**Product**
A 12-inch ring light on a small folding table tripod, with white and coloured light.

**Who needs it and why**
People who take calls, stream or do make-up at a desk need even light on the face. They also carry the lamp by its folded stand.

**Light and power**
- White from warm to cool, plus colours, all dimmable. No separate light points visible at 500 mm.
- Runs from a 5 V, 2 A USB-A socket; no battery.
- A seated user can work the controls without pushing the lamp over.
- No surface above 50 °C in a 25 °C room.

**Size and mass**
- Ring: 300 mm trade size, at most 35 mm deep, with a clear opening of at least 200 mm.
- Standing: ring centre at least 270 mm above the table, top at most 500 mm. Height adjusts by at least 20 mm.
- Feet inside a 300 mm circle.
- Stand folded, ring off: at most 190 mm long. The part held in the hand is at most 45 mm across and stays shut.
- At most 450 g complete.

**Loads and handling**
- Stand carries 1 kg upright and survives a 50 N downward push.
- Ring tilts at least 80° each way for hand-held use, and holds any angle with a 250 g phone at its centre.
- Stands unaided with the ring leaned 45° forward or back.
- Height adjustment needs no more than 12 N from a thumb.

**Must fit**
- 1/4-20 UNC camera thread (6.35 mm, 1.27 mm pitch) between ring and stand, and for a phone arm sold separately.
- The stand's screw projects 4.5 to 6.5 mm.

**Business**
- 100,000 a year; dry indoor use.
- Factory cost at most 9 dollars, for a 35 dollar shelf price.
- We are a plastics moulder with an electronics line. We cannot weld plastics, and assembly is by hand with simple fixtures.

The designer's answer:

**What the brief turns into**

The ring weighs about 260 g by estimate, and its centre sits 190 mm above the tilt axis. With a 250 g phone, the level ring asks for 0.51 kg × 9.81 × 0.19 m = 0.95 N m. I design the tilt for 1.2 N m.

A 50 N push puts about 17 N on each foot. The foot is 119 mm out from its leg pivot, so each pivot sees 2.0 N m. This case sizes the legs and hub.

**Design decisions**

1. **Legs that shorten.** Fixed 110 mm legs would hold the ring centre at 278 mm and fold short, but they stand narrow and give none of the 20 mm of height adjustment. Fixed 154 mm legs stand wider, but would fold to 210 mm against the 190 allowed. Each leg therefore slides in by 44 mm, and the stand folds to 110 + 19 + 37 = 166 mm. The same slide lowers the ring by 44 × cos 54° = 26 mm.

2. **Splay against desk space.** At 54° from vertical the toes reach a 272 mm circle. The ring still tips between two legs at about 30°: the joint centre of mass acts 134 mm from the tilt axis, and the tipping edge is 66 mm out. Reaching 45° there would need feet on a 380 mm circle, which the brief forbids. One leg lies in the tilt plane, so the user can lean the ring over it: at 45° the weight acts 95 mm out, and that foot stands at 132 mm with legs out. Half a turn of the ring on its stud lets it lean forward or back over that leg. A fixed tilt stop on the opposite side would prevent a fall there, but it would also take away the 80° that hand-held use needs. The head therefore swings alike to both sides, and a plain hub would not show which side has the one leg. An arrow 10 mm wide, moulded about 0.4 mm proud on the hub's top, points to it. The instructions say to lean a standing lamp only that way, and with legs out.

3. **A hinge with rubber faces.** A 20 mm plastic ball joint at a friction of 0.2 would need 600 N of clamp for 1.2 N m. I use a lug between two cheeks, with a 14 mm hard rubber washer on each side. At 300 N and a friction of 0.5 it holds 300 × 0.5 × 2 × 5.15 mm = 1.5 N m. Lug and washers measure 8.3 mm in an 8.2 mm fork, so the cheeks hardly bend before they grip. A wing knob turns the M5 bolt.

4. **Any heading on a plain thread.** A ring screwed tight on a stud faces wherever the thread ends. A lock disc on the same stud runs up against the neck and jams it at the chosen heading. The stud stands 6 mm out of the disc, and the socket is 7 mm deep.

5. **Stopping the legs inside a 34 mm hub.** Each leg has a tongue on a 3 mm coiled pin. A flat on the tongue meets the roof of the hub's slot, 5.6 mm out from the pin at most. Under the 50 N push the stop carries at least 1.98 N m / 5.6 mm, about 350 N, and more if contact spreads towards the pin. The pin pushes almost as hard on the cap below. Hence the die-cast zinc cap and three 3.5 × 10 screws. Hub and head are glass-filled nylon.

6. **Leg section and lock.** The upper leg is an open channel closed by a screwed cover, so both come from simple moulds. The lower leg slides between them with 0.2 mm of play at top and sides. A friction clamp could creep, so a sprung button puts two teeth into one of five notches, 11 mm apart. The spring gives 1.6 N/mm × 4.0 mm = 6.4 N at rest and 9.3 N after the 1.8 mm press. The undersides are 120° wedges, so three folded legs form a handle 38 mm across the buttons.

7. **Three board arcs.** A one-piece LED board needs a 288 mm square blank and uses 22% of it. Three equal 22 mm wide arcs nest on their panel and use about 60%, by estimate. The cost aim decides this. Ten wire links join the arcs.

8. **Depth for even light.** The opal dome's inside is 18 mm in front of the boards, and the ring is 15 + 15 = 30 mm deep. Spread over about 0.057 m² of front and back, 10 W gives a mean rise near 18 K at 10 W/m²K. I therefore use plain glass-epoxy boards without a metal heat sink, provided that the hot spots behind the LEDs also stay within 50 °C.

9. **Closing the ring without welding.** Thirteen screws would hold it, but they cost labour. Nine moulded hooks snap into the rear shell, and four screws hold the neck and bridge, where the stand and phone arm pull. The locating lips have 0.4 mm of play, because polycarbonate and ABS shrink differently.

10. **Keys off the lamp.** A 3 N press at neck height, 145 mm up, makes 0.43 N m. The lamp's weight resists with only 0.24 N m between two legs. The five keys therefore sit in a case in the USB lead.

**Making, at 100,000 a year**

- *Diffuser:* opal polycarbonate, injection moulded in a polished tool; side cores form the hooks.
- *Rear shell:* ABS; one side pin forms both insert holes, so these share an axis.
- *Hub, upper legs, covers:* glass-filled nylon, moulded with draft. Side cores form the cheeks' outer faces, and a side pin forms each leg's eye.
- *Head:* glass-filled nylon moulded round the stud's hexagon.
- *Lower legs, lock disc, knob, case:* moulded ABS, cored to even walls.
- *Lock buttons:* moulded acetal, which slides well on the legs.
- *Hub cap:* die-cast zinc with cored holes.
- *Foot pads and key pad:* pressed in natural rubber and silicone.
- *Stud and button springs:* cold-headed and rolled steel; coiled stainless wire.
- *Boards:* etched, with parts placed by machine.
- *Bought:* screws, M5 bolt and nut, coiled pins, brass inserts, rubber washers, leads with collars and USB-A plug.

**Assembly**

1. Fit pad, spring and button to each lower leg. Lay on the upper leg, screw on the cover and push in the pin.
2. Lay three legs in the hub and screw on the cap.
3. Press in the tilt nut. Bond the washers to the head's lug and slide it between the cheeks.
4. Press the bolt into the knob and screw it through.
5. Heat-set the disc's insert and run the disc onto the stud.
6. Heat-set two inserts in the rear shell. Screw in the soldered arcs with their lead, snap on the diffuser and drive four screws.
7. Lay the soldered control board and lead collars in the case base, add the key pad and snap on the lid.
8. Screw the ring onto the stand and test every mode.

**Check against the brief**

| Target | Verdict |
|---|---|
| Ring 300 mm, depth ≤ 35, opening ≥ 200 | Met: 300, 30, and 220 above the bridge |
| Centre ≥ 270, top ≤ 500, adjustment ≥ 20 mm | Met: centre 304, or 278 with legs in; top 454; 26 |
| Feet in 300 mm circle | Met: 272 |
| Folded ≤ 190 long, handle ≤ 45 | Met: 166 and 38 |
| Legs stay shut | To be tested: it rests on the coiled pins' friction, which is uncertain |
| Mass ≤ 450 g | About 400 g by estimate; to be weighed |
| 1 kg and 50 N | To be tested: stops see at least 70 N and 350 N, and their strength is to be worked out for contact nearer the pin |
| Tilt ≥ 80° each way | Met: 93°, with the ring turned to face along the tilt |
| Holds ring and phone | 1.5 N m by sum against 0.95; friction to be tested |
| Free-standing at 45° | Missed: about 30° between two legs, 21° with legs in, and less with a phone. Over the leg with the arrow it stands past 45° with legs out. The other side needs a releasable stop |
| Thumb force ≤ 12 N | 9.3 N to press, by calculation; friction while sliding to be tested |
| Camera thread, 4.5 to 6.5 mm out | Met: 6 mm, or 4.7 with the disc run up a full turn to set the heading; both sockets 1/4-20 |
| 5 V, 2 A | About 1.7 A at full white by estimate; to be tested |
| Surface ≤ 50 °C | Mean about 43 °C by sum; hot spots to be tested |
| Colours, dimming, no visible points | To be tested |
| Controls do not push the lamp | Met: keys are in the lead |
| 9 dollars | Not costed; parts, labour and tooling must be priced before release. Nested arcs, snap hooks and three identical legs serve it |

**A ring that can still pull its tripod over**

The head swings 93° to both sides, and the arrow on the hub cannot stop a user who leans the ring away from it. This holds up release until the hub has a stop that catches the head before the lamp tips that way, and that the user can release for hand-held use. It isn't in the model yet. The buyer must also say whether leaning over one leg only, with the ring turned to suit, is enough; that answer is still out. Release also waits until a lamp has stood at 45° forward and back over the leg with the arrow, with legs out.

design.py (build123d, millimetres) builds the pieces and their assembly, and ends with product, the parts list, where each made piece names the folder of its shop programs. Its other words: bodies: what moves as one, the first standing still; joins: how the copies of a body hold; joints: a tree, each at 0 in the pose drawn; after: joints that move first; holds_by: the pair that keeps a setting, or hand, or load; lifted: off the floor for this move; stops: copies that meet at the end of a range; springs: their two ends; cables: drawn only; order: each copy with the way it comes from, and how far; show: about six seconds of the product at work; comes_out: pulls right out; limbs: a latch, tab or flap that bends as part of its piece; carries: the load of its use; yearly: how many are made in a year; spec: the ratings, loads, sizes and flows of such a product. Part 1 of 2:

FILE: design.py
"""12-inch RGB ring light on a folding table tripod, with a controller in its USB lead."""
from math import cos, radians, sin, tan

from build123d import *


DRAFT, SEAT_DRAFT = 1, 0.5
PLAY = 0.2  # between mouldings that slide, nest or latch
TIP_CHAMFER = 0.6
STANDING, HANGING = (Align.CENTER, Align.CENTER, Align.MIN), (Align.CENTER, Align.CENTER, Align.MAX)

# Camera thread 1/4-20 UNC, with its inserts and stud
UNC_D, UNC_PITCH = 6.35, 1.27
INSERT_D, INSERT_KNURL, INSERT_L, SOCKET_DEPTH, DISC_INSERT_L = 8, 8.7, 8, 7, 6.4  # heat-set
INSERT_HOLE = INSERT_D - 0.05
STUD_L, STUD_THREAD, STUD_PROUD, STUD_AF, STUD_HEAD = 17, 14, 6, 10, 3

# Ring: axis z, seam at z = 0, neck toward -y
RING_D, RING_BORE, DOME_H = 300, 232, 15
RING_R, BAND = (RING_D + RING_BORE) / 4, (RING_D - RING_BORE) / 2
DOME_WALL, RIM_WALL = 1.8, 2.4
SHELL_H, SHELL_ROUND, SHELL_WALL = 15, 7, 2.2
BRIDGE_Y, BRIDGE_W, FLAT_H = -104, 120, 8
NECK_Y, NECK_W = -159, 35
SOCKET_D, SOCKET_L, SOCKET_BACK = 14.4, 10, 1.2  # bosses round the inserts, behind the seam
SCREW_X, NECK_SCREW_Y, BRIDGE_SCREW_Y, SCREW_SEAT = 11.5, -153.5, -110, 1.8
NECK_SCREWS, BRIDGE_SCREWS = ([(-SCREW_X, y), (SCREW_X, y)] for y in (NECK_SCREW_Y, BRIDGE_SCREW_Y))
LIP_AT, LIP_H, LIP_PLAY, LIP_LEAD = 15.6, 2.5, 0.4, 0.4  # the play takes up unequal shrinkage
CATCH_W, CATCH_Z, CATCH_BARB, LEDGE_T, PRONG_GAP = 8, 8, 0.7, 1.8, 3.6
CATCH_FREE, CATCH_SLOPE, CATCH_PULL = 0.25, 20, 0.05  # the barb stays sprung against its ledge
OUTER_LEDGE_R, INNER_LEDGE_R, OUTER_ANGLES, INNER_ANGLES = 147.1, 120.5, range(60, 360, 60), range(72, 360, 72)
RIMS = ((1, 16), (-1, 32))  # outer and inner rim, degrees without a lip each side of the neck
LED_BOARD_W, LED_BOARD_T, LED_BOARD_Z = 22, 1, 6
ARCS, ARC_GAP, POST_ANGLE, LINK_ANGLE = 3, 0.1, 36, 1.2  # posts from an arc's middle, solder holes from its ends
LANES = {"+5V": 8.5, "GND": 5, "DATA": -3.6, "COOL": -6.4, "WARM": -9.2}  # outward from the middle of the band
LEAD_D, LEAD_ANGLE = 3.5, 12
LEAD_GRIP, JAW_R, JAW_L = 2.8, 146.4, 3.2
RELIEF_D, RELIEF_L, RELIEF_R = 6, 1.5, 146.7

# Legs: x down the leg from its pin, z outward
SPLAY, PIVOT_R, TRIPOD_TURN = 54, 11, -14
LEG_ANGLES = (300, 60, 180)
TONGUE_W, TONGUE_R, STOP_L = 6, 4, 5.9
PIN_D, PIN_L, PIN_TIGHT, EYE_R = 3, 12, 0.02, 3.7
SHOULDER_X, SHOULDER_W, CROWN_Z, WAIST_X = 9, 25.5, 6, 28
UPPER_END, UPPER_W, TOP_Z, SEAM_Z, KEEL_Z, END_BOW = 106, 22.5, 4.5, -3.5, -8, 3
BORE_W, ROOF_Z, COVER_WALL, STEP = 18, 2.1, 1.4, 1
COVER_SCREWS = [(17, 0), (96, 0)]
COVER_SEAT, COVER_BOSS_Z = KEEL_Z + 1.9, KEEL_Z + 3.3
REACH, STROKE, SLOT_W = 154, 44, 10
LOWER_W, LOWER_TOP, LOWER_KEEL = BORE_W - 2 * PLAY, ROOF_Z - PLAY, KEEL_Z + COVER_WALL + PLAY
WINDOW_X, WINDOW_L, WINDOW_W, RIB_PITCH = 118, 56, 6, 10
BUTTON_X, BUTTON_D, BUTTON_TOP, THUMB_L = 80, SLOT_W - 2 * PLAY, 7.5, 9
NOTCHES, NOTCH_H, TOOTH_L, TOOTH_SPAN, PRESS = 5, 1.3, 3, 13, 1.8
WELL_Z, SPRING_D, SPRING_WIRE, SPRING_L, SPRING_FREE = -4.5, 5.5, 0.6, 10.5, 14.5
PAD_T, PAD_W, PAD_X, PAD_PLUG = 1, 8, 150.8, (2.6, 5)
HEEL_X = REACH - (SEAM_Z - LOWER_KEEL) * tan(radians(SPLAY))
PIVOT_Z = PAD_T + REACH * cos(radians(SPLAY)) - SEAM_Z * sin(radians(SPLAY))

# Hub: z = 0 at the leg pins, tilt bolt along y
HUB_D, HUB_LOW, HUB_TOP = 34, -5, 8.5
HUB_WALL, HUB_CEILING, CAP_T = 2, 5.5, 3.5
ARROW_R, ARROW_L, ARROW_W = 9.8, 5.6, 10  # points to the one leg that a standing lamp may lean over
CAP_SCREW_R, CAP_BOSS_D, CAP_BOSS_L, CAP_PILOT, CAP_PILOT_TOP = 9, 7, 1.5, 2.9, 7
TILT_Z, CHEEK_R, CHEEK_FOOT, CHEEK_T, FORK_W = 19, 7.5, 17, 4, 8
LUG_R, LUG_T, LUG_W = 7.2, 7.3, 10.5
CHEEK_Y = FORK_W / 2 + CHEEK_T
BOLT_D, BOLT_PITCH, BOLT_AF, BOLT_L, BOLT_HOLE = 5, 0.8, 8, 30, 5.3  # ISO 4017 M5
TILT_NUT_Y, CRUSH_AF = 7.5, 7.7
WASHER_D, WASHER_T = 14, 0.5  # friction washers, bonded to the lug's faces with cyanoacrylate
KNOB_D, KNOB_L, KNOB_SEAT, KNOB_TURN = 12.5, 13, 8.5, 10
WING_L, WING_T, WING_Z = 9, 2.4, 4

# Head: z = 0 at the tilt bolt
COLLAR_D, COLLAR_Z, PLATFORM_Z, PLATFORM_TOP = 18, 13.5, 19.5, 26
DISC_D, DISC_H, DISC_Z = 34, 5, PLATFORM_TOP + PLAY
DISC_BOSS = DISC_INSERT_L - DISC_H
STUD_Z = DISC_Z + DISC_H + STUD_PROUD - STUD_L

# Controller: z = 0 under its base, lamp lead toward -x
CASE_AT, PLUG_AT = (400, -20, 0), (510, 40, 0)
CASE_L, CASE_W, CASE_SEAM, CASE_H, CASE_WALL = 86, 26.5, 11.5, 15, 1.8
CONTROL_L, CONTROL_W, CONTROL_T, CONTROL_Z, WIRE_X = 64, 22, 1.6, 6.3, 29
KEYS, KEY_PITCH, KEY_D, SWITCH_H = 5, 10, 7, 2.1  # power, white, colour, up, down
KEY_WEB, KEY_FLAP, KEY_GAP, KEY_SWING = 0.8, 4, 0.3, 12  # the web that gives round each key
HOOK_X, HOOK_W, HOOK_Z, HOOK_BARB, HOOK_WINDOW, GRIP_X = 36, 5, 3.8, 0.5, 1.6, 40.2
LEAD_Z = CASE_SEAM - LEAD_D / 2
HOOK_Y = CASE_W / 2 - CASE_WALL - 0.15


def post(d, z0, z1, mode=Mode.ADD, draft=DRAFT):
    """A drafted pin or hole, full size at z0 and narrower at z1."""
    small = d / 2 - abs(z1 - z0) * tan(radians(draft))
    with Locations((0, 0, (z0 + z1) / 2)):
        Cone(*((d / 2, small) if z1 > z0 else (small, d / 2)), abs(z1 - z0), mode=mode)


def prism(sketch, z0, z1, mode=Mode.ADD, draft=DRAFT):
    """A drafted extrusion, full size at z0 and narrower at z1."""
    solid = extrude(sketch, abs(z1 - z0), dir=(0, 0, 1), taper=draft, mode=Mode.PRIVATE)
    add(Pos(0, 0, z0) * (solid if z1 > z0 else solid.mirror(Plane.XY)), mode=mode)


def block(length, width, z0, z1, at=((0, 0),), r=0, mode=Mode.ADD):
    """Drafted rectangular ribs or pockets."""
    with BuildSketch() as plan, Locations(*at):
        RectangleRounded(length, width, r) if r else Rectangle(length, width)
    prism(plan.sketch, z0, z1, mode)


def pockets(r0, r1, z0, z1):
    """Six pockets between radial ribs."""
    with BuildSketch() as plan:
        Circle(r1)
        Circle(r0, mode=Mode.SUBTRACT)
        with PolarLocations(r1 / 2, 6):
            Rectangle(r1 + 1, 1.4, mode=Mode.SUBTRACT)
    prism(plan.sketch, z0, z1, Mode.SUBTRACT)


def hexagon_seat(af, z0, z1):
    """A pocket that keys a nut or a bolt's head, and grips it between six crush ribs."""
    with BuildSketch() as plan:
        RegularPolygon((af + PLAY) / 2, 6, major_radius=False)
    prism(plan.sketch, z0, z1, Mode.SUBTRACT, SEAT_DRAFT)
    with PolarLocations(CRUSH_AF / 2 + 0.5, 6, 30):
        post(1, z1, z0 - 1)


def ring_plane(angle):
    """A section plane through the ring's axis, so many degrees round from the neck."""
    return Plane((0, 0, 0), (sin(radians(angle)), -cos(radians(angle)), 0), (-cos(radians(angle)), -sin(radians(angle)), 0))


def rim_lips(grow=0, mode=Mode.ADD, way=-1):
    """The lips that locate both rims, with a lead-in; grown, their seats."""
    for side, free in RIMS:
        face, back = RING_R + side * (LIP_AT + grow), RING_R + side * (BAND / 2 - RIM_WALL)
        tip = way * (LIP_H + grow)
        lead_in = [(face, tip)] if grow else [(face, tip - 2 * way * LIP_LEAD), (face - side * LIP_LEAD, tip)]
        with BuildSketch(ring_plane(free - grow)) as lip:
            Polygon((back, 0), (face, 0), *lead_in, (back, tip), align=None)
        revolve(lip.sketch, Axis.Z, 360 - 2 * (free - grow), mode=mode)


def ring_half(outside, inside, wall):
    """What diffuser and rear shell share: the hollow ring with its bridge and neck."""
    with BuildPart() as flats:
        block(BRIDGE_W, 20, 0, FLAT_H, [(0, BRIDGE_Y - 10)])
        block(NECK_W, 22, 0, FLAT_H, [(0, NECK_Y + 11)], r=2.5)
        fillet(flats.edges().group_by(Axis.Z)[-1], 1.5)
    with BuildPart() as half:
        revolve(outside, Axis.Z)
        add(flats.part)
        revolve(inside, Axis.Z, mode=Mode.SUBTRACT)
        block(BRIDGE_W, 20, 0, FLAT_H - wall, [(0, BRIDGE_Y - wall - 10)], mode=Mode.SUBTRACT)
    return half.part


def hooks(places, root):
    """Sprung hooks, whose sloping barbs draw the seam shut, each on a root in the dome's wall."""
    slope, face, tip = tan(radians(CATCH_SLOPE)), -CATCH_FREE, -CATCH_Z - 2.2
    heel, barb = (CATCH_PULL - CATCH_Z - reach * slope for reach in (face, CATCH_BARB))
    with BuildSketch(*[Plane(place * Plane.YZ.location) for place in places]) as sections:
        Polygon((face - 1.15, 0), (face - 1, tip), (face - 0.2, tip), (CATCH_BARB, barb - 0.3), (CATCH_BARB, barb),
                (face, heel), (face, 0), align=None)
        Polygon(*root, align=None)
    extrude(sections.sketch, CATCH_W / 2, both=True)


def make_diffuser():
    with BuildSketch(ring_plane(0)) as outside, Locations((RING_R, 0)):
        Ellipse(BAND / 2, DOME_H)
        Rectangle(2 * BAND, BAND, align=(Align.CENTER, Align.MAX), mode=Mode.SUBTRACT)
    with BuildSketch(ring_plane(0)) as inside, Locations((RING_R, 0)):
        Ellipse(BAND / 2 - RIM_WALL, DOME_H - DOME_WALL)
        Rectangle(2 * BAND, BAND, align=(Align.CENTER, Align.MAX), mode=Mode.SUBTRACT)
    with BuildPart() as prongs:  # the inner hooks are forked, which keeps their roots thin
        hooks(INNER_CATCHES, [(-2.6, 0), (0.8, 0), (0.9, 8.5), (-1.5, 7.5)])
        block(PRONG_GAP, CATCH_W, -CATCH_Z - 3, 9, INNER_CATCHES, mode=Mode.SUBTRACT)
    with BuildPart() as diffuser:
        add(ring_half(outside.sketch, inside.sketch, DOME_WALL))
        block(NECK_W - 2 * DOME_WALL, 20, 0, FLAT_H - DOME_WALL, [(0, NECK_Y + DOME_WALL + 10)], r=1, mode=Mode.SUBTRACT)
        with Locations(Rot(0, 180, 0)), Locations(*SOCKETS), Locations((0, 0, -SOCKET_L / 2)):
            Cylinder(SOCKET_D / 2 + 0.25, SOCKET_L + 1, mode=Mode.SUBTRACT)
        rim_lips()
        with Locations(*CATCH_LANES), Locations((0, 15)):  # gaps in the lips for the hooks' side cores
            Box(CATCH_W + 6, 50, LIP_H, align=HANGING, mode=Mode.SUBTRACT)
        hooks(OUTER_CATCHES, [(-1.4, 0), (1, 0), (0.1, 7.5), (-1.5, 7.5)])
        add(prongs.part)
        with Locations(*NECK_SCREWS, *BRIDGE_SCREWS):
            post(4.8, FLAT_H - 1, 0)
            post(1.9, 0, 5.5, Mode.SUBTRACT)
    return diffuser.part


def trough(wall):
    """The rear shell's section, so far inside its skin."""
    with BuildSketch(ring_plane(0)) as section:
        with Locations((RING_R, 0)):
            Trapezoid(BAND - 2 * wall, SHELL_H - wall, 90 - DRAFT, align=(Align.CENTER, Align.MIN))
        fillet(section.vertices().group_by(Axis.Y)[-1], SHELL_ROUND - wall)
    return section.sketch


def vents(mode=Mode.ADD):
    """A window behind each ledge."""
    block(CATCH_W + 1, 2.6, SHELL_H, CATCH_Z, OUTER_CATCHES, mode=mode)
    block(CATCH_W + 1, 3.8, SHELL_H, CATCH_Z, [p * Pos(0, -0.7) for p in INNER_CATCHES], mode=mode)


def make_rear_shell():
    floor = SHELL_H - SHELL_WALL
    entry = Rot(0, 0, LEAD_ANGLE) * Pos(0, -RING_D / 2)
    with BuildPart() as ribs:  # across the trough under the board, from bridge to neck
        block(1.5, BAND, floor, LED_BOARD_Z + PLAY, [(x, -RING_R) for x, _ in NECK_SCREWS])
        revolve(trough(1), Axis.Z, mode=Mode.INTERSECT)
        block(1.2, 9, LED_BOARD_Z + 1, 0, [(x, -RING_BORE / 2) for x, _ in BRIDGE_SCREWS])
    with BuildPart() as shell:
        add(ring_half(trough(0), trough(SHELL_WALL), SHELL_WALL))
        add(ribs.part)
        with Locations(*SOCKETS):  # 1/4-20 UNC sockets for the stand and a phone arm
            Cylinder(SOCKET_D / 2, SOCKET_L, align=HANGING)
        block(SOCKET_D + 0.4, SOCKET_L - 0.8, FLAT_H - 1, 0, [(0, BRIDGE_Y - SOCKET_L / 2 - 0.6)])
        with Locations(*BRIDGE_SCREWS):
            post(8.8, FLAT_H - 1, 0)
            post(5, FLAT_H, SCREW_SEAT, Mode.SUBTRACT)
        block(7.6, 6.6, FLAT_H, SCREW_SEAT, NECK_SCREWS, r=1, mode=Mode.SUBTRACT)  # cores the neck
        with Locations(*NECK_SCREWS, *BRIDGE_SCREWS):
            post(2.5, 0, SCREW_SEAT, Mode.SUBTRACT)
        with Locations(SOCKETS[0]):
            Hole(INSERT_HOLE / 2, BRIDGE_Y - NECK_Y)  # one core pin through both
        rim_lips(LIP_PLAY, Mode.SUBTRACT, 1)
        block(CATCH_W, 1.6, CATCH_Z, CATCH_Z - LEDGE_T, [p * Pos(0, 0.8) for p in CATCHES])  # ledges for the hooks
        block(CATCH_W + 0.6, 1.6, floor + 0.3, CATCH_Z - LEDGE_T, [p * Pos(0, 1.8) for p in INNER_CATCHES])
        vents(Mode.SUBTRACT)
        with Locations(*[(-p.position.X, p.position.Y) for p in POSTS]):  # board posts
            post(4.8, floor + 0.5, LED_BOARD_Z)
            post(1.8, LED_BOARD_Z, floor - 0.5, Mode.SUBTRACT)
        block(RELIEF_D + 3, JAW_L, floor - 0.25, 0, [entry * Pos(0, RING_D / 2 - JAW_R)])  # jaws that pinch the lead's jacket
        block(RELIEF_D + 0.1, RELIEF_L + PLAY, 0, (LEAD_D + RELIEF_D) / 2, [entry * Pos(0, RING_D / 2 - RELIEF_R)], mode=Mode.SUBTRACT)
        block(LEAD_GRIP, 12, 0, LEAD_D, [entry], mode=Mode.SUBTRACT)
        block(LEAD_D, 2 * SHELL_WALL, 0, LEAD_D, [entry], mode=Mode.SUBTRACT)
    return shell.part


def make_led_board():  # one of three equal arcs, which nest on their panel
    span = 360 / ARCS - 2 * ARC_GAP
    with BuildPart() as board:
        with BuildSketch(ring_plane(180 - span / 2)), Locations((RING_R, LED_BOARD_T / 2)):
            Rectangle(LED_BOARD_W, LED_BOARD_T)
        revolve(axis=Axis.Z, revolution_arc=span)
        with Locations(*ARC_HOLES):
            Hole(1.25)
    return board.part


def make_lock_disc():
    with BuildPart() as disc:
        post(DISC_D, 0, DISC_H)
        fillet(disc.edges().group_by(Axis.Z)[-1], 0.5)
        with BuildSketch(Plane.XY.offset(DISC_H)):  # ribbed face that grips the neck
            with Locations(Rot(0, 0, -30)), GridLocations(2, 0, 15, 1):
                Rectangle(1, DISC_D)
            Circle(DISC_D / 2 - 1.2, mode=Mode.INTERSECT)
            Circle(8, mode=Mode.SUBTRACT)
        extrude(amount=-0.3, mode=Mode.SUBTRACT)
        pockets(7.5, DISC_D / 2 - 2, 0, 2.8)
        post(SOCKET_D, 0, -DISC_BOSS)  # round the 1/4-20 UNC insert
        post(INSERT_D, -DISC_BOSS, DISC_H, Mode.SUBTRACT, SEAT_DRAFT)
    return disc.part


def make_head():
    with BuildPart() as head:
        with BuildSketch(Plane.XZ) as turned:
            Polygon((0, COLLAR_Z - 0.3), (COLLAR_D / 2, COLLAR_Z), (COLLAR_D / 2, PLATFORM_Z - 0.3),
                    (DISC_D / 2, PLATFORM_Z), (DISC_D / 2, PLATFORM_TOP), (0, PLATFORM_TOP), align=None)
            fillet(turned.vertices().filter_by(lambda v: v.X > 1 and v.Y < PLATFORM_TOP - 1), 0.6)
        revolve(axis=Axis.Z)
        with BuildSketch(Plane.XZ):
            Circle(LUG_R)
            Rectangle(LUG_W, COLLAR_Z + 1, align=(Align.CENTER, Align.MIN))
        extrude(amount=LUG_T / 2, both=True, taper=DRAFT)
        with Locations(Plane.XZ):
            Hole(BOLT_HOLE / 2)
        with Locations(Pos(0, 0, (LUG_R + COLLAR_Z) / 2) * Rot(-90, 0, 0)):  # cored from behind
            block(LUG_W - 4.5, COLLAR_Z - LUG_R - 0.8, LUG_T / 2, 2.4 - LUG_T / 2, r=0.8, mode=Mode.SUBTRACT)
        post(SOCKET_D + 1.6, PLATFORM_TOP, PLATFORM_TOP - DISC_BOSS, Mode.SUBTRACT)
        pockets(7.5, DISC_D / 2 - 2, PLATFORM_TOP, PLATFORM_Z + 2.5)
        add(STUD_PLACE * make_stud(), mode=Mode.SUBTRACT)
    return head.part


def at_legs(radius):
    return [Rot(0, 0, angle) * Pos(radius, 0) for angle in LEG_ANGLES]


def pin_seats():
    with Locations(*at_legs(PIVOT_R)):
        Cylinder(PIN_D / 2, PIN_L + PLAY, rotation=(90, 0, 0), mode=Mode.SUBTRACT)


def make_hub():
    root = HUB_TOP - 1
    root_t = CHEEK_T + (TILT_Z - root) * tan(radians(SEAT_DRAFT))
    with BuildPart() as cheeks:
        with BuildSketch(Plane.XZ):
            with Locations((0, TILT_Z)):
                Circle(CHEEK_R)
            Polygon((-CHEEK_FOOT / 2, root), (CHEEK_FOOT / 2, root), (CHEEK_R, TILT_Z), (-CHEEK_R, TILT_Z), align=None)
        extrude(amount=HUB_D / 2, both=True)
        with BuildSketch(mode=Mode.PRIVATE) as plan, GridLocations(0, FORK_W + root_t, 1, 2):
            Rectangle(HUB_D, root_t)
        prism(plan.sketch, root, TILT_Z + CHEEK_R + 1, Mode.INTERSECT, SEAT_DRAFT)
        with BuildSketch(Plane.YZ), Locations(Pos(0, TILT_Z + CHEEK_R) * Rot(0, 0, 180)):  # lead-in for the lug
            Trapezoid(FORK_W + 1.4, 3, 75, align=(Align.CENTER, Align.MIN))
        extrude(amount=CHEEK_R, both=True, mode=Mode.SUBTRACT)
    with BuildPart() as hub:
        with BuildSketch(Plane.XZ) as turned:
            Polygon((0, HUB_LOW), (HUB_D / 2, HUB_LOW), (HUB_D / 2 - 0.2, HUB_TOP - 0.5), (0, HUB_TOP), align=None)
            fillet(turned.vertices().sort_by(Axis.X)[-2], 1)
        revolve(axis=Axis.Z)
        post(HUB_D - 2 * HUB_WALL, HUB_LOW, 0, Mode.SUBTRACT)
        with BuildSketch(mode=Mode.PRIVATE) as coring:  # leaves pin bearings and screw bosses
            Circle(HUB_D / 2 - HUB_WALL - 0.4)
            with Locations(*at_legs(PIVOT_R + 1.5)):
                Rectangle(10, PIN_L + 2.6, mode=Mode.SUBTRACT)
            with PolarLocations(CAP_SCREW_R, 3):
                Circle(CAP_BOSS_D / 2 + 0.1, mode=Mode.SUBTRACT)
        prism(coring.sketch, 0, HUB_CEILING, Mode.SUBTRACT)
        block(14, TONGUE_W + 3 * PLAY, HUB_LOW, TONGUE_R, at_legs(PIVOT_R + 1), mode=Mode.SUBTRACT)
        pin_seats()
        with PolarLocations(CAP_SCREW_R, 3):  # the bosses key the cap
            post(CAP_BOSS_D, 0, -CAP_BOSS_L)
            post(CAP_PILOT, -CAP_BOSS_L, CAP_PILOT_TOP, Mode.SUBTRACT)
        add(cheeks.part)
        fillet(hub.edges(Select.NEW), 0.6)
        with BuildSketch(mode=Mode.PRIVATE) as arrow, Locations(at_legs(ARROW_R)[-1]):  # the leg in the tilt plane
            Polygon((0, -ARROW_W / 2), (ARROW_L, 0), (0, ARROW_W / 2), align=None)
        prism(arrow.sketch, HUB_TOP - 1, HUB_TOP)
        rear = Plane((0, TILT_NUT_Y, TILT_Z), (1, 0, 0), (0, 1, 0))
        with Locations(rear):  # boss with the nut's pocket
            post(13, 0, 3)
            hexagon_seat(BOLT_AF, 3, 0)
            Hole(BOLT_HOLE / 2)
    return hub.part


def make_hub_cap():
    with BuildPart() as cap:
        post(HUB_D - 2 * HUB_WALL - 3 * PLAY, 0, -CAP_T)
        block(10, TONGUE_W + 3 * PLAY, -CAP_T, 0, at_legs(PIVOT_R - TONGUE_R + 4.9), mode=Mode.SUBTRACT)
        pin_seats()
        with PolarLocations(CAP_SCREW_R, 3):
            post(CAP_BOSS_D + 2 * PLAY, 0, -CAP_BOSS_L - 0.1, Mode.SUBTRACT, 3)
            post(3.8, -CAP_T, 0, Mode.SUBTRACT)
    return cap.part

def make_wing_knob():
    back = KNOB_D / 2 - 0.3
    with BuildSketch() as wing:
        Polygon((0, -2), (WING_L, back - WING_T), (WING_L, back), (0, back), align=None)
        fillet(wing.vertices().group_by(Axis.X)[-1], 1)
    with BuildPart() as knob:
        post(KNOB_D - 1, WING_Z, 0)
        post(KNOB_D, WING_Z, KNOB_L)
        with PolarLocations(0, 2):
            prism(wing.sketch, WING_Z, KNOB_L)
        hexagon_seat(BOLT_AF, KNOB_L, KNOB_SEAT)
        post(BOLT_HOLE + 0.3, 0, KNOB_SEAT, Mode.SUBTRACT)
    return knob.part


def leg_channel(width, top, start, end):
    """The chamfered section that the lower leg and its guide share."""
    with BuildPart() as channel:
        block(end - start, width, SEAM_Z, top, [((start + end) / 2, 0)])
        chamfer(channel.edges().filter_by(Axis.X).group_by(Axis.Z)[-1], 1.6)
    return channel.part

def keel(width, z0, z1, start, end, mode=Mode.ADD):
    """The 120 degree underside that lets three folded legs nest."""
    with BuildSketch(Plane.YZ.offset(start)) as section, Locations(Pos(0, z0) * Rot(0, 0, 180)):
        Trapezoid(width, z0 - z1, 30, align=(Align.CENTER, Align.MIN))
    extrude(section.sketch, end - start, dir=(1, 0, 0), mode=mode)


def cover_steps(grow=0, mode=Mode.ADD):
    """The two steps that locate the cover; grown, their seats."""
    with Locations(((SHOULDER_X + UPPER_END) / 2, 0, SEAM_Z)), GridLocations(0, BORE_W + STEP, 1, 2):
        Box(UPPER_END - SHOULDER_X - 12 + 2 * grow, STEP + 2 * grow, STEP + grow, align=STANDING, mode=mode)


def make_upper_leg():
    corner, flare = UPPER_END - END_BOW, SHOULDER_W / 2 + 0.8
    slot_top, slot_end = BUTTON_X - STROKE - THUMB_L - 1, BUTTON_X + BUTTON_D / 2
    with BuildSketch() as plan:
        with BuildLine():
            TangentArc((WAIST_X, UPPER_W / 2), (SHOULDER_X, flare), tangent=(-1, 0))
            Line((WAIST_X, UPPER_W / 2), (corner, UPPER_W / 2))
            mirror(about=Plane.XZ)
            Line((SHOULDER_X, flare), (SHOULDER_X, -flare))
            ThreePointArc((corner, -UPPER_W / 2), (UPPER_END, 0), (corner, UPPER_W / 2))
        make_face()
    with BuildPart() as tongue:
        with BuildSketch(Plane.XZ):
            Circle(EYE_R)
            touch = Vector(0, TONGUE_R).rotate(Axis.Z, 90 - SPLAY)  # the flat that stops on the slot's roof
            nose = touch + Vector(STOP_L, 0).rotate(Axis.Z, 90 - SPLAY)
            Polygon((0, -TONGUE_R), (SHOULDER_X - 2, -TONGUE_R), (SHOULDER_X - 0.5, SEAM_Z), (SHOULDER_X + 1, SEAM_Z),
                    (SHOULDER_X + 1, CROWN_Z - 0.5), nose, touch, align=None)
        extrude(amount=TONGUE_W, both=True)
        with BuildSketch():
            Rectangle(4 * SHOULDER_X, TONGUE_W)
        extrude(amount=2 * CROWN_Z, both=True, taper=DRAFT, mode=Mode.INTERSECT)
    with BuildPart() as leg:
        prism(plan.sketch, SEAM_Z, CROWN_Z + 1)
        with BuildSketch(Plane.YZ), Locations((0, SEAM_Z)):
            Ellipse(SHOULDER_W / 2, CROWN_Z - SEAM_Z)
        extrude(amount=REACH, both=True, mode=Mode.INTERSECT)
        with BuildSketch(Plane.XZ):  # the flat face, scooped out of the round shoulder
            with BuildLine():
                TangentArc((WAIST_X, TOP_Z), (SHOULDER_X, CROWN_Z + 0.6), tangent=(-1, 0))
                Polyline((WAIST_X, TOP_Z), (REACH, TOP_Z), (REACH, CROWN_Z + 0.6), (SHOULDER_X, CROWN_Z + 0.6))
            make_face()
        extrude(amount=UPPER_W, both=True, mode=Mode.SUBTRACT)
        add(tongue.part)
        add(leg_channel(BORE_W, ROOF_Z, SHOULDER_X + 3, REACH), mode=Mode.SUBTRACT)
        with BuildSketch(Plane.XY.offset(ROOF_Z)), Locations(((slot_top + slot_end) / 2, 0)):
            SlotOverall(slot_end - slot_top, SLOT_W)
        extrude(amount=CROWN_Z, mode=Mode.SUBTRACT)
        with Locations((BUTTON_X - STROKE / 2, 0, ROOF_Z)), GridLocations(STROKE / (NOTCHES - 1), 0, NOTCHES, 1):
            Box(TOOTH_L + PLAY, TOOTH_SPAN + 2 * PLAY, 2 * NOTCH_H, mode=Mode.SUBTRACT)  # lock notches
        cover_steps(PLAY / 2, Mode.SUBTRACT)
        with Locations(*COVER_SCREWS):  # the second boss stands in the lower leg's window
            post(4.8, ROOF_Z, COVER_BOSS_Z)
            post(1.9, COVER_BOSS_Z, ROOF_Z, Mode.SUBTRACT)
        block(6, 1.8, -TONGUE_R, ROOF_Z, [(SHOULDER_X - 2, 0)], mode=Mode.SUBTRACT)  # cores the tongue
        with Locations(Plane.XZ):
            Hole((PIN_D - PIN_TIGHT) / 2)
    return leg.part


def make_leg_cover():
    end, land = UPPER_END - END_BOW, SEAM_Z - 0.8
    with BuildPart() as cover:
        block(end - SHOULDER_X, UPPER_W, SEAM_Z, land, [((SHOULDER_X + end) / 2, 0)])
        keel(UPPER_W - 0.1, land, KEEL_Z, SHOULDER_X, end)
        with BuildSketch(Plane.XZ):
            Polygon((SHOULDER_X + 2, KEEL_Z), (end - 1, KEEL_Z), (end, SEAM_Z), (SHOULDER_X, SEAM_Z), align=None)
        extrude(amount=UPPER_W, both=True, mode=Mode.INTERSECT)
        keel(BORE_W, SEAM_Z, KEEL_Z + COVER_WALL, SHOULDER_X + 3, REACH, Mode.SUBTRACT)
        cover_steps()
        with Locations(*COVER_SCREWS):
            post(WINDOW_W + 0.1, KEEL_Z + COVER_WALL, COVER_BOSS_Z)
            post(4.5, KEEL_Z, COVER_SEAT, Mode.SUBTRACT)
            post(2.5, COVER_BOSS_Z, COVER_SEAT, Mode.SUBTRACT)
    return cover.part


def make_lower_leg():
    start, corner, half = BUTTON_X - THUMB_L, REACH - END_BOW, LOWER_W / 2 + 0.5
    with BuildSketch() as plan:
        with BuildLine():
            Polyline((corner, half), (start, half), (start, -half), (corner, -half))
            ThreePointArc((corner, -half), (REACH, 0), (corner, half))
        make_face()
    with BuildPart() as leg:
        add(leg_channel(LOWER_W, LOWER_TOP, start - 1, REACH + 1))
        keel(LOWER_W - 2 * PLAY, SEAM_Z, LOWER_KEEL, start - 1, REACH + 1)
        extrude(Pos(0, 0, SEAM_Z) * plan.sketch, 8, both=True, taper=DRAFT, mode=Mode.INTERSECT)
        with BuildSketch(Plane.XZ):  # sole and tapered toe
            Polygon((HEEL_X, LOWER_KEEL), (REACH, LOWER_KEEL), (REACH, SEAM_Z), align=None)
            Polygon((REACH - 12, LOWER_TOP), (REACH, LOWER_TOP - 0.9), (REACH, LOWER_TOP), align=None)
        extrude(amount=LOWER_W, both=True, mode=Mode.SUBTRACT)
        with BuildSketch(Plane.XY.offset(LOWER_TOP)):  # three grip ribs
            for k in range(3):
                with BuildLine(mode=Mode.PRIVATE):
                    rib = CenterArc((REACH - 12, 0), 6 + 2 * k, -25, 50)
                SlotArc(rib, 1)
        extrude(amount=1.2, dir=(0, 0, -1))
        with BuildSketch(mode=Mode.PRIVATE) as window, Locations((WINDOW_X, 0)):
            SlotOverall(WINDOW_L, WINDOW_W + 0.6)
        prism(window.sketch, LOWER_KEEL, LOWER_TOP, Mode.SUBTRACT, 2 * DRAFT)
        cells = [Pos(WINDOW_X, 0) * p for p in GridLocations(RIB_PITCH, (LOWER_W + WINDOW_W) / 2, 6, 2)]
        block(RIB_PITCH - 1.2, 2.8, LOWER_KEEL, LOWER_TOP - 1.8, cells, mode=Mode.SUBTRACT)
        with BuildSketch(mode=Mode.PRIVATE) as thumb:  # thumb rest behind the button
            with Locations((start + 0.2, 0)):
                Rectangle(5.4, BUTTON_D, align=(Align.MIN, Align.CENTER))
            fillet(thumb.vertices().group_by(Axis.X)[0], 3)
        prism(thumb.sketch, LOWER_TOP, BUTTON_TOP)
        block(TOOTH_L + 2 * PLAY, TOOTH_SPAN + 3 * PLAY, LOWER_TOP, SEAM_Z, [(BUTTON_X, 0)], mode=Mode.SUBTRACT)
        with Locations((BUTTON_X, 0)):  # the button's well and the spring's peg
            post(SLOT_W + 2 * PLAY, BUTTON_TOP, WELL_Z, Mode.SUBTRACT)
            post(SPRING_D - 3 * SPRING_WIRE, WELL_Z, WELL_Z + 1.5)
            with GridLocations(11.4, 11.4, 2, 2):
                post(3, LOWER_KEEL, LOWER_TOP - 1.8, Mode.SUBTRACT)
        block(*PAD_PLUG, LOWER_KEEL, -1, [(PAD_X, 0)], mode=Mode.SUBTRACT)
    return leg.part


def make_foot_pad():
    rise, drop = Vector(tan(radians(SPLAY)), 1) * 2.2, Vector(0, -PAD_T / sin(radians(SPLAY)))
    heel, back = Vector(HEEL_X, LOWER_KEEL), Vector(HEEL_X - 2, LOWER_KEEL)
    with BuildPart() as pad:
        with BuildSketch(Plane.XZ):
            Polygon(back + drop, heel + drop, heel + rise + drop, heel + rise, heel, back, align=None)
        extrude(amount=PAD_W / 2, both=True)
        block(*PAD_PLUG, LOWER_KEEL, LOWER_KEEL + 4.2, [(PAD_X, 0)])
        with Locations((PAD_X, 0, LOWER_KEEL + 2.8)):  # ring that grips in the foot
            Box(PAD_PLUG[0] + 0.5, PAD_PLUG[1] + 0.5, 1.2)
        split(bisect_by=Plane((HEEL_X, 0, LOWER_KEEL + drop.Y), z_dir=(-rise.Y, 0, rise.X)))
    return pad.part


def make_lock_button():
    low = WELL_Z + PRESS
    with BuildPart() as button:
        post(BUTTON_D, SEAM_Z + PRESS + PLAY, BUTTON_TOP)
        fillet(button.edges().group_by(Axis.Z)[-1], 0.6)
        post(BUTTON_D, SEAM_Z + PRESS + PLAY, low)
        block(TOOTH_L, TOOTH_SPAN, SEAM_Z + PRESS + PLAY, ROOF_Z + NOTCH_H)  # teeth
        post(SPRING_D + 0.8, low, WELL_Z + SPRING_L, Mode.SUBTRACT)
        with Locations((0, 0, BUTTON_TOP + 0.2)):
            for radius in (1.4, 3.1):
                Torus(radius, 0.5, mode=Mode.SUBTRACT)
    return button.part


def make_button_spring():
    with BuildPart() as spring:
        Cylinder(SPRING_D / 2, SPRING_L, align=STANDING)
        Hole(SPRING_D / 2 - SPRING_WIRE)
    return spring.part


def case_half(back):
    """A rounded tray from the controller's seam to its back at that height."""
    floor = back + (CASE_WALL if back < CASE_SEAM else -CASE_WALL)
    with BuildPart() as half:
        block(CASE_L, CASE_W, CASE_SEAM, back, r=4)
        fillet(half.edges().filter_by_position(Axis.Z, back - 0.1, back + 0.1), 1.5)
        block(CASE_L - 2 * CASE_WALL, CASE_W - 2 * CASE_WALL, CASE_SEAM, floor, r=4 - CASE_WALL, mode=Mode.SUBTRACT)
    return half.part


def make_case_base():
    with BuildPart() as base:
        add(case_half(0))
        block(1.2, CASE_W - 2, 1, CONTROL_Z, GridLocations(2 * KEY_PITCH, 0, 3, 1))  # ribs under the keys
        block(1.3, 14, 1, CONTROL_Z + 1.4, GridLocations(CONTROL_L + 1.4, 0, 2, 1))  # the board's end stops
        block(3.6, RELIEF_D + 3, 1, CASE_SEAM, GridLocations(2 * GRIP_X - 1, 0, 2, 1))  # jaws that hold the leads and their collars
        grips = GridLocations(2 * GRIP_X, 0, 2, 1).locations
        block(RELIEF_L + PLAY, RELIEF_D + PLAY, CASE_SEAM, CASE_SEAM - (LEAD_D + RELIEF_D) / 2, grips, mode=Mode.SUBTRACT)
        block(RELIEF_L + PLAY, RELIEF_D - 2, CASE_SEAM, CASE_WALL, grips, mode=Mode.SUBTRACT)
        block(6, LEAD_GRIP, CASE_SEAM, CASE_SEAM - LEAD_D, grips, mode=Mode.SUBTRACT)
        block(5, LEAD_D, CASE_SEAM, CASE_SEAM - LEAD_D, GridLocations(CASE_L, 0, 2, 1), mode=Mode.SUBTRACT)
        with Locations((0, 0, HOOK_Z - HOOK_WINDOW / 2)), GridLocations(2 * HOOK_X, CASE_W, 2, 2):
            Box(HOOK_W + 2 * PLAY, 3 * CASE_WALL, HOOK_WINDOW, mode=Mode.SUBTRACT)
    return base.part


def make_case_lid():
    ceiling, face, catch = CASE_H - CASE_WALL, HOOK_Y, HOOK_Z - PLAY
    with BuildPart() as lid:
        add(case_half(CASE_H))
        with GridLocations(KEY_PITCH, 0, KEYS, 1):
            post(KEY_D + 3 * PLAY, CASE_H, ceiling, Mode.SUBTRACT)
        with GridLocations(3 * KEY_PITCH, CONTROL_W - 4, 2, 2):  # pins that hold the board down
            post(2, ceiling, CONTROL_Z + CONTROL_T)
        for x in (-HOOK_X, HOOK_X):
            with BuildSketch(Plane.YZ.offset(x)):
                Polygon((face - 1.1, ceiling), (face - 0.9, catch - 1.3), (face - 0.1, catch - 1.3), (face + HOOK_BARB, catch - 0.3),
                        (face + HOOK_BARB, catch), (face, catch), (face, CASE_SEAM), (face + 1, CASE_SEAM), (face + 1, ceiling), align=None)
                mirror(about=Plane.YZ)
            extrude(amount=HOOK_W / 2, both=True)
    return lid.part


def make_key_pad():
    top, board = CASE_H - CASE_WALL, CONTROL_Z + CONTROL_T
    with BuildPart() as pad:
        with GridLocations(KEY_PITCH, 0, KEYS, 1):
            post(KEY_D, top, CASE_H + 1.2)
        fillet(pad.edges().group_by(Axis.Z)[-1], 0.8)
        block(KEYS * KEY_PITCH + 2, KEY_D + 3, top - KEY_WEB, top, r=2)
        with GridLocations(KEY_PITCH, 0, KEYS, 1):  # plungers on the switches
            post(3, top - KEY_WEB, board + SWITCH_H + KEY_GAP)
        block(1.4, 4, top - KEY_WEB, board, GridLocations(KEY_PITCH, 0, KEYS + 1, 1), r=0.5)
    return pad.part


def make_control_board():
    with BuildPart() as board:
        Box(CONTROL_L, CONTROL_W, CONTROL_T, align=STANDING)
    return board.part


def make_nut(d, af, height):
    with BuildPart() as nut:
        with BuildSketch():
            RegularPolygon(af / 2, 6, major_radius=False)
            Circle(d / 2, mode=Mode.SUBTRACT)
        extrude(amount=height)
    return nut.part


def make_bolt(d, af, height, length):
    with BuildPart() as bolt:
        with BuildSketch():
            RegularPolygon(af / 2, 6, major_radius=False)
        extrude(amount=height)
        Cylinder(d / 2, length, align=HANGING)
        chamfer(bolt.edges().sort_by(Axis.Z)[0], TIP_CHAMFER)
    return bolt.part


def make_insert(length, depth=None):  # 1/4-20 UNC, through or blind; drawn without the knurl that melts into its hole
    with BuildPart() as insert:
        Cylinder(INSERT_D / 2, length, align=HANGING)
        Hole(UNC_D / 2, depth)
    return insert.part


def make_friction_washer():
    with BuildPart() as washer:
        Cylinder(WASHER_D / 2, WASHER_T, align=STANDING)
        Hole(BOLT_HOLE / 2)
    return washer.part


def make_stud():  # 1/4-20 UNC
    return make_bolt(UNC_D, STUD_AF, STUD_HEAD, STUD_L)


def make_screw(d, length, head_d, head_h):
    with BuildPart() as screw:
        Cylinder(head_d / 2, head_h, align=STANDING)
        fillet(screw.edges().group_by(Axis.Z)[-1], head_h / 2)
        with Locations((0, 0, head_h)), PolarLocations(0, 2, angular_range=180):
            Box(d, 0.5, head_h, mode=Mode.SUBTRACT)
        Cylinder(d / 2, length, align=HANGING)
    return screw.part


def make_leg_pin():  # a coil that springs out to 3.25, drawn as a closed tube
    with BuildPart() as pin:
        Cylinder(PIN_D / 2, PIN_L, align=STANDING)
        Hole(PIN_D / 2 - 0.4)
    return pin.part


def make_strain_relief():  # a collar on a lead that sits in a slot of the jaws
    with BuildPart() as collar:
        Cylinder(RELIEF_D / 2, RELIEF_L)
        Hole(LEAD_D / 2)
    return collar.part


def make_plug_grip():
    with BuildPart() as grip:
        Box(22, 16, 8, align=STANDING)
        fillet(grip.edges(), 1.5)
    return grip.part


def make_plug_shell():  # USB-A, 12 x 4.5
    with BuildPart() as shell:
        Box(12, 12, 4.5)
        with Locations((2, 0, 1)):
            Box(9, 11.4, 1.9, mode=Mode.SUBTRACT)
    return shell.part


HUB = Pos(0, 0, PIVOT_Z) * Rot(0, 0, TRIPOD_TURN)
LEGS = [HUB * place * Rot(0, 90 - SPLAY, 0) for place in at_legs(PIVOT_R)]
HEAD = HUB * Pos(0, 0, TILT_Z)
KNOB = HEAD * Pos(0, -CHEEK_Y, 0) * Rot(90, 0, KNOB_TURN)
STUD_PLACE = Pos(0, 0, STUD_Z) * Rot(180, 0, 0)
RING = Pos(0, -SOCKET_BACK, PIVOT_Z + TILT_Z + DISC_Z + DISC_H - NECK_Y) * Rot(90, 0, 0)
BACK = RING * Rot(0, 180, 0)
SOCKETS = [Pos(0, y, SOCKET_BACK) * Rot(turn, 0, 0) for y, turn in ((NECK_Y, 90), (BRIDGE_Y, -90))]
OUTER_CATCHES = [Rot(0, 0, 180 + angle) * Pos(0, OUTER_LEDGE_R) for angle in OUTER_ANGLES]
INNER_CATCHES = [Rot(0, 0, 180 + angle) * Pos(0, INNER_LEDGE_R) for angle in INNER_ANGLES]
CATCHES = OUTER_CATCHES + INNER_CATCHES  # every barb points outward, so its side core can leave along the nearest axis
CATCH_LANES = [Pos(place.position) * Rot(0, 0, 90 * round(place.orientation.Z / 90)) for place in CATCHES]
BOARDS = [Rot(0, 0, (n + 0.5) * 360 / ARCS + 180 - LEAD_ANGLE - LINK_ANGLE) for n in range(ARCS)]
ARC_HOLES = [Rot(0, 0, angle) * Pos(0, RING_R) for angle in (-POST_ANGLE, POST_ANGLE)]
POSTS = [board * hole for board in BOARDS for hole in ARC_HOLES]
ENTRY = RING * Rot(0, 0, -LEAD_ANGLE)
CASE, PLUG = Pos(CASE_AT), Pos(PLUG_AT)

if __name__ == "__main__":
    upper, cover, lower, pad = make_upper_leg(), make_leg_cover(), make_lower_leg(), make_foot_pad()
    button, spring, pin, arc = make_lock_button(), make_button_spring(), make_leg_pin(), make_led_board()
    small_screw, cap_screw = make_screw(2.2, 6.5, 4.2, 1.8), make_screw(3.5, 10, 6.6, 2.9)
    insert, washer, relief = make_insert(INSERT_L, SOCKET_DEPTH), make_friction_washer(), make_strain_relief()
    assembly = Compound(children=[
        HUB * make_hub(),  # Hub
        HUB * make_hub_cap(),  # Hub cap
        *[HUB * p * Pos(0, 0, -CAP_T) * Rot(180, 0, 0) * cap_screw for p in PolarLocations(CAP_SCREW_R, 3)],  # Cap screw
        *[leg * Pos(0, PIN_L / 2, 0) * Rot(90, 0, 0) * pin for leg in LEGS],  # Leg pin
        *[leg * upper for leg in LEGS],  # Upper leg
        *[leg * cover for leg in LEGS],  # Leg cover
        *[leg * Pos(x, y, COVER_SEAT) * Rot(180, 0, 0) * small_screw for leg in LEGS for x, y in COVER_SCREWS],  # Cover screw
        *[leg * lower for leg in LEGS],  # Lower leg
        *[leg * pad for leg in LEGS],  # Foot pad
        *[leg * Pos(BUTTON_X, 0, 0) * button for leg in LEGS],  # Lock button
        *[leg * Pos(BUTTON_X, 0, WELL_Z) * spring for leg in LEGS],  # Button spring
        HEAD * make_head(),  # Head
        HEAD * STUD_PLACE * make_stud(),  # Stud
        *[HEAD * Rot(turn, 0, 0) * Pos(0, 0, LUG_T / 2) * washer for turn in (90, -90)],  # Friction washer
        KNOB * make_wing_knob(),  # Wing knob
        KNOB * Pos(0, 0, KNOB_SEAT) * make_bolt(BOLT_D, BOLT_AF, 3.5, BOLT_L),  # Tilt bolt
        HEAD * Pos(0, TILT_NUT_Y, 0) * Rot(-90, 0, 0) * make_nut(BOLT_D, BOLT_AF, 4.7),  # Tilt nut
        HEAD * Pos(0, 0, DISC_Z) * make_lock_disc(),  # Lock disc
        HEAD * Pos(0, 0, DISC_Z + DISC_H) * make_insert(DISC_INSERT_L),  # Disc insert
        BACK * make_rear_shell(),  # Rear shell
        RING * make_diffuser(),  # Diffuser
        *[RING * place * Pos(0, 0, -LED_BOARD_Z) * arc for place in BOARDS],  # LED board
        *[RING * p * Pos(0, 0, LED_BOARD_T - LED_BOARD_Z) * small_screw for p in POSTS],  # Board screw
        *[BACK * Pos(x, y, SCREW_SEAT) * small_screw for x, y in NECK_SCREWS],  # Neck screw
        *[BACK * Pos(x, y, SCREW_SEAT) * small_screw for x, y in BRIDGE_SCREWS],  # Bridge screw
        *[BACK * place * insert for place in SOCKETS],  # Socket insert
        ENTRY * Pos(0, -RELIEF_R, -LEAD_D / 2) * Rot(90, 0, 0) * relief,  # Strain relief
        *[CASE * Pos(x, 0, LEAD_Z) * Rot(0, 90, 0) * relief for x in (-GRIP_X, GRIP_X)],  # Strain relief
        CASE * make_case_base(),  # Case base
        CASE * Pos(0, 0, CONTROL_Z) * make_control_board(),  # Control board
        CASE * make_key_pad(),  # Key pad
        CASE * make_case_lid(),  # Case lid
        PLUG * make_plug_grip(),  # USB plug
        PLUG * Pos(17, 0, 4) * make_plug_shell(),  # USB plug shell
    ])


def point(place, *xyz):
    return list((place * Pos(*xyz)).position)


def way(place, *xyz):
    return list((place * Pos(*xyz)).position - place.position)


def made(folder, material="ABS", finish="black plastic"):
    return {"folder": folder, "material": material, "finish": finish}


def unc(male, start, end):
    return [{"male": male, "d": UNC_D, "pitch": UNC_PITCH, "from": [0, 0, start], "to": [0, 0, end]}]

def brass_insert(kind, length, depth):
    return {"bought": f"{kind} 1/4-20 UNC, {INSERT_D} x {length}, {INSERT_KNURL} over the knurl", "material": "brass", "finish": "brass",
            "threads": unc(False, -depth, 0)}


def copies(name, count):
    return [f"{name}-{n + 1}" for n in range(count)]


def cover_screws(n):
    return [f"Cover screw-{2 * n - 1}", f"Cover screw-{2 * n}"]


def all_legs(joint, value):
    return {f"{joint} {n}": value for n, _ in EACH_LEG}


def put(names, direction, travel=30):
    return {"put": [names] if isinstance(names, str) else names, "from": direction, "travel": travel}


UP, DOWN, FRONT, REAR = [0, 0, 1], [0, 0, -1], [0, -1, 0], [0, 1, 0]
EACH_LEG = list(enumerate(LEGS, 1))
SHELL_SCREWS = copies("Neck screw", 2) + copies("Bridge screw", 2)
SQUARE = 90 + TRIPOD_TURN  # the swivel that sets the ring square to the tilt
UNSCREW = 360 * STUD_PROUD / UNC_PITCH

SUPPLY_PATH = [((600, 60, 2), (0, 1, 0)), ((520, 150, 2), (-1, 0, 0)), ((430, 95, 2), (0, -1, 0))]
LEAD_PATH = [((-55, 10, 119), (-2, 1, -5)), ((-60, 20, 89), (1, 2, -5)), ((-24, 55, 35), (5, 4, -4)), ((25, 90, 12), (4, 1, 0)),
             ((61, 90, 30), (2, -1, 3)), ((70, 50, 55), (0, -1, 0)), ((60, 15, 34), (0, -3, -4)), ((91, -3, 2), (1, 0, 0)),
             ((117, 17, 18), (0, 2, 3)), ((101, 15, 34), (-3, -2, 0)), ((86, -6, 20), (0, -1, -1)), ((102, -30, 2), (4, -4, -1)),
             ((160, -56, 2), (1, 0, 0)), ((204, -42, 9), (5, 2, 3)), ((236, -25, 43), (3, 1, 5)), ((242, -22, 49), (1, 0, 0)),
             ((248, -21, 42), (3, 0, -5)), ((300, -20, 2), (1, 0, 0))]

product = {
    "name": "12-inch RGB ring light on a folding table tripod",
    "yearly": 100000,
    "pieces": {
        "Diffuser": made("diffuser", "PC", "#dcdff8 translucent plastic"),
        "Rear shell": made("rear_shell"),
        "LED board": made("led_board", "FR4", "white plastic"),  # white solder mask
        "Lock disc": made("lock_disc"),
        "Head": made("head", "PA6-GF30"),
        "Stud": {**made("stud", "cold-heading steel C10C", "zinc steel"), "threads": unc(True, -STUD_L, STUD_THREAD - STUD_L)},
        "Hub": made("hub", "PA6-GF30"),
        "Hub cap": made("hub_cap", "zinc", "zinc"),
        "Wing knob": made("wing_knob"),
        "Upper leg": made("upper_leg", "PA6-GF30"),
        "Leg cover": made("leg_cover", "PA6-GF30"),
        "Lower leg": made("lower_leg"),
        "Foot pad": made("foot_pad", "rubber NR", "black rubber"),
        "Lock button": made("lock_button", "acetal (POM)"),
        "Button spring": made("button_spring", "stainless steel 304", "stainless steel"),
        "Case base": made("case_base"),
        "Case lid": made("case_lid"),
        "Key pad": made("key_pad", "silicone", "dark grey rubber"),
        "Control board": made("control_board", "FR4", "green plastic"),  # green solder mask
        "Cap screw": {"bought": "TAPPING 3.5x10"},
        "Board screw": {"bought": "TAPPING 2.2x6.5"},
        "Neck screw": {"bought": "TAPPING 2.2x6.5"},
        "Bridge screw": {"bought": "TAPPING 2.2x6.5"},
        "Cover screw": {"bought": "TAPPING 2.2x6.5"},
        "Leg pin": {"bought": f"light coiled spring pin ISO 8751 {PIN_D} x {PIN_L}", "material": "spring steel", "finish": "blackened steel"},
        "Tilt bolt": {"bought": f"ISO4017 M{BOLT_D}x{BOLT_L}", "finish": "blackened steel"},
        "Tilt nut": {"bought": f"ISO4032 M{BOLT_D}"},
        "Friction washer": {"bought": f"rubber washer M{BOLT_D}, {WASHER_D} x {WASHER_T}, 90 Shore A", "material": "rubber NBR", "finish": "black rubber"},
        "Disc insert": brass_insert("knurled heat-set insert", DISC_INSERT_L, DISC_INSERT_L),
        "Socket insert": brass_insert("knurled blind heat-set insert", INSERT_L, SOCKET_DEPTH),
        "Strain relief": {"bought": "strain relief collar, moulded on its lead", "material": "PVC", "finish": "black plastic"},
        "USB plug": {"bought": "USB-A plug 5 V 2 A, moulded on its two-core lead", "material": "PVC", "finish": "black plastic", "grams": 4},
        "USB plug shell": {"bought": "USB-A plug 5 V 2 A, moulded on its two-core lead", "material": "steel", "finish": "nickel", "grams": 2},
    },
    "bodies": {
        "hub": ["Hub-1"],
        "head": ["Head-1", "Stud-1", *copies("Friction washer", 2)],
        "knob": ["Wing knob-1", "Tilt bolt-1"],
        "disc": ["Lock disc-1", "Disc insert-1"],
        "ring": ["Rear shell-1", "Diffuser-1", *copies("LED board", ARCS), "Strain relief-1", *copies("Board screw", len(POSTS)),
                 *SHELL_SCREWS, *copies("Socket insert", 2)],
        **{f"upper {n}": [f"Upper leg-{n}", f"Leg cover-{n}", *cover_screws(n)] for n, _ in EACH_LEG},
        **{f"lower {n}": [f"Lower leg-{n}", f"Foot pad-{n}", f"Button spring-{n}"] for n, _ in EACH_LEG},
        **{f"button {n}": [f"Lock button-{n}"] for n, _ in EACH_LEG},
    },
    "joins": [
        ["Head-1", "Stud-1", "overmould"], ["Lock disc-1", "Disc insert-1", "press"],
        ["Wing knob-1", "Tilt bolt-1", "press"], ["Hub-1", "Tilt nut-1", "press"],
        ["Diffuser-1", "Rear shell-1", "snap"], ["Case lid-1", "Case base-1", "snap"],
        *[["Rear shell-1", socket, "press"] for socket in copies("Socket insert", 2)],
        *[["Head-1", washer, "glue"] for washer in copies("Friction washer", 2)],
        *[[f"Foot pad-{n}", f"Lower leg-{n}", "press"] for n, _ in EACH_LEG],
    ],
    "joints": [
        {"name": "knob", "type": "screw", "on": "hub", "moves": "knob", "at": point(HEAD, 0, 0, 0), "axis": way(KNOB, *UP),
         "pitch": BOLT_PITCH, "range": [0, 360 * (BOLT_L - KNOB_SEAT - CHEEK_Y - TILT_NUT_Y) / BOLT_PITCH], "comes_out": True},
        # Past about 30 degrees between two legs, or 70 over one, the tripod must be held
        {"name": "tilt", "type": "hinge", "on": "hub", "moves": "head", "at": point(HEAD, 0, 0, 0), "axis": way(KNOB, *UP),
         "range": [-93, 93], "after": {"knob": 180, "swivel": SQUARE, "lock": SQUARE}, "holds_by": ["Friction washer-1", "Hub-1"]},
        {"name": "lock", "type": "screw", "on": "head", "moves": "disc", "at": point(HEAD, 0, 0, DISC_Z), "axis": UP,
         "pitch": UNC_PITCH, "range": [-360 * PLAY / UNC_PITCH, UNSCREW],
         "after": {"swivel": UNSCREW}},  # with the ring away it runs on, right off the stud
        {"name": "swivel", "type": "screw", "on": "head", "moves": "ring", "at": point(BACK, 0, NECK_Y, SOCKET_BACK), "axis": UP,
         "pitch": UNC_PITCH, "range": [0, UNSCREW], "comes_out": True, "holds_by": ["Lock disc-1", "Rear shell-1"]},
        *[{"name": f"fold {n}", "type": "hinge", "on": "hub", "moves": f"upper {n}", "at": point(leg, 0, 0, 0), "axis": way(leg, 0, 1, 0),
           "range": [0, SPLAY], "holds_by": [f"Leg pin-{n}", f"Upper leg-{n}"], "lifted": True} for n, leg in EACH_LEG],
        *[{"name": f"slide {n}", "type": "slide", "on": f"upper {n}", "moves": f"lower {n}", "at": point(leg, BUTTON_X, 0, 0),
           "axis": way(leg, -1, 0, 0), "range": [0, STROKE], "after": {f"press {n}": PRESS},
           "holds_by": [f"Lock button-{n}", f"Upper leg-{n}"], "lifted": True} for n, leg in EACH_LEG],
        *[{"name": f"press {n}", "type": "slide", "on": f"lower {n}", "moves": f"button {n}", "at": point(leg, BUTTON_X, 0, 0),
           "axis": way(leg, *DOWN), "range": [0, PRESS]} for n, leg in EACH_LEG],
    ],
    "stops": [
        *[{"joint": f"fold {n}", "at": 0, "between": [f"Upper leg-{n}", "Hub-1"]} for n, _ in EACH_LEG],
        *[{"joint": f"slide {n}", "at": STROKE, "between": [f"Lower leg-{n}", f"Upper leg-{n}"]} for n, _ in EACH_LEG],
        *[{"joint": f"press {n}", "at": 0, "between": [f"Lock button-{n}", f"Upper leg-{n}"]} for n, _ in EACH_LEG],
        *[{"joint": f"press {n}", "at": PRESS, "between": [f"Lock button-{n}", f"Lower leg-{n}"]} for n, _ in EACH_LEG],
    ],
    "limbs": [{"name": f"key {n}", "of": "Key pad-1", "box": [[x - KEY_FLAP, -KEY_D, 0], [x + KEY_FLAP, KEY_FLAP, 2 * CASE_H]],
               "at": point(CASE, x, KEY_FLAP, CASE_H - CASE_WALL), "axis": [1, 0, 0], "range": [0, KEY_SWING]}
              for n, x in enumerate([p.position.X for p in GridLocations(KEY_PITCH, 0, KEYS, 1)], 1)],
    "springs": [{"copy": f"Button spring-{n}", "from": [f"lower {n}", point(leg, BUTTON_X, 0, WELL_Z)],
                 "to": [f"button {n}", point(leg, BUTTON_X, 0, WELL_Z + SPRING_L)]} for n, leg in EACH_LEG],
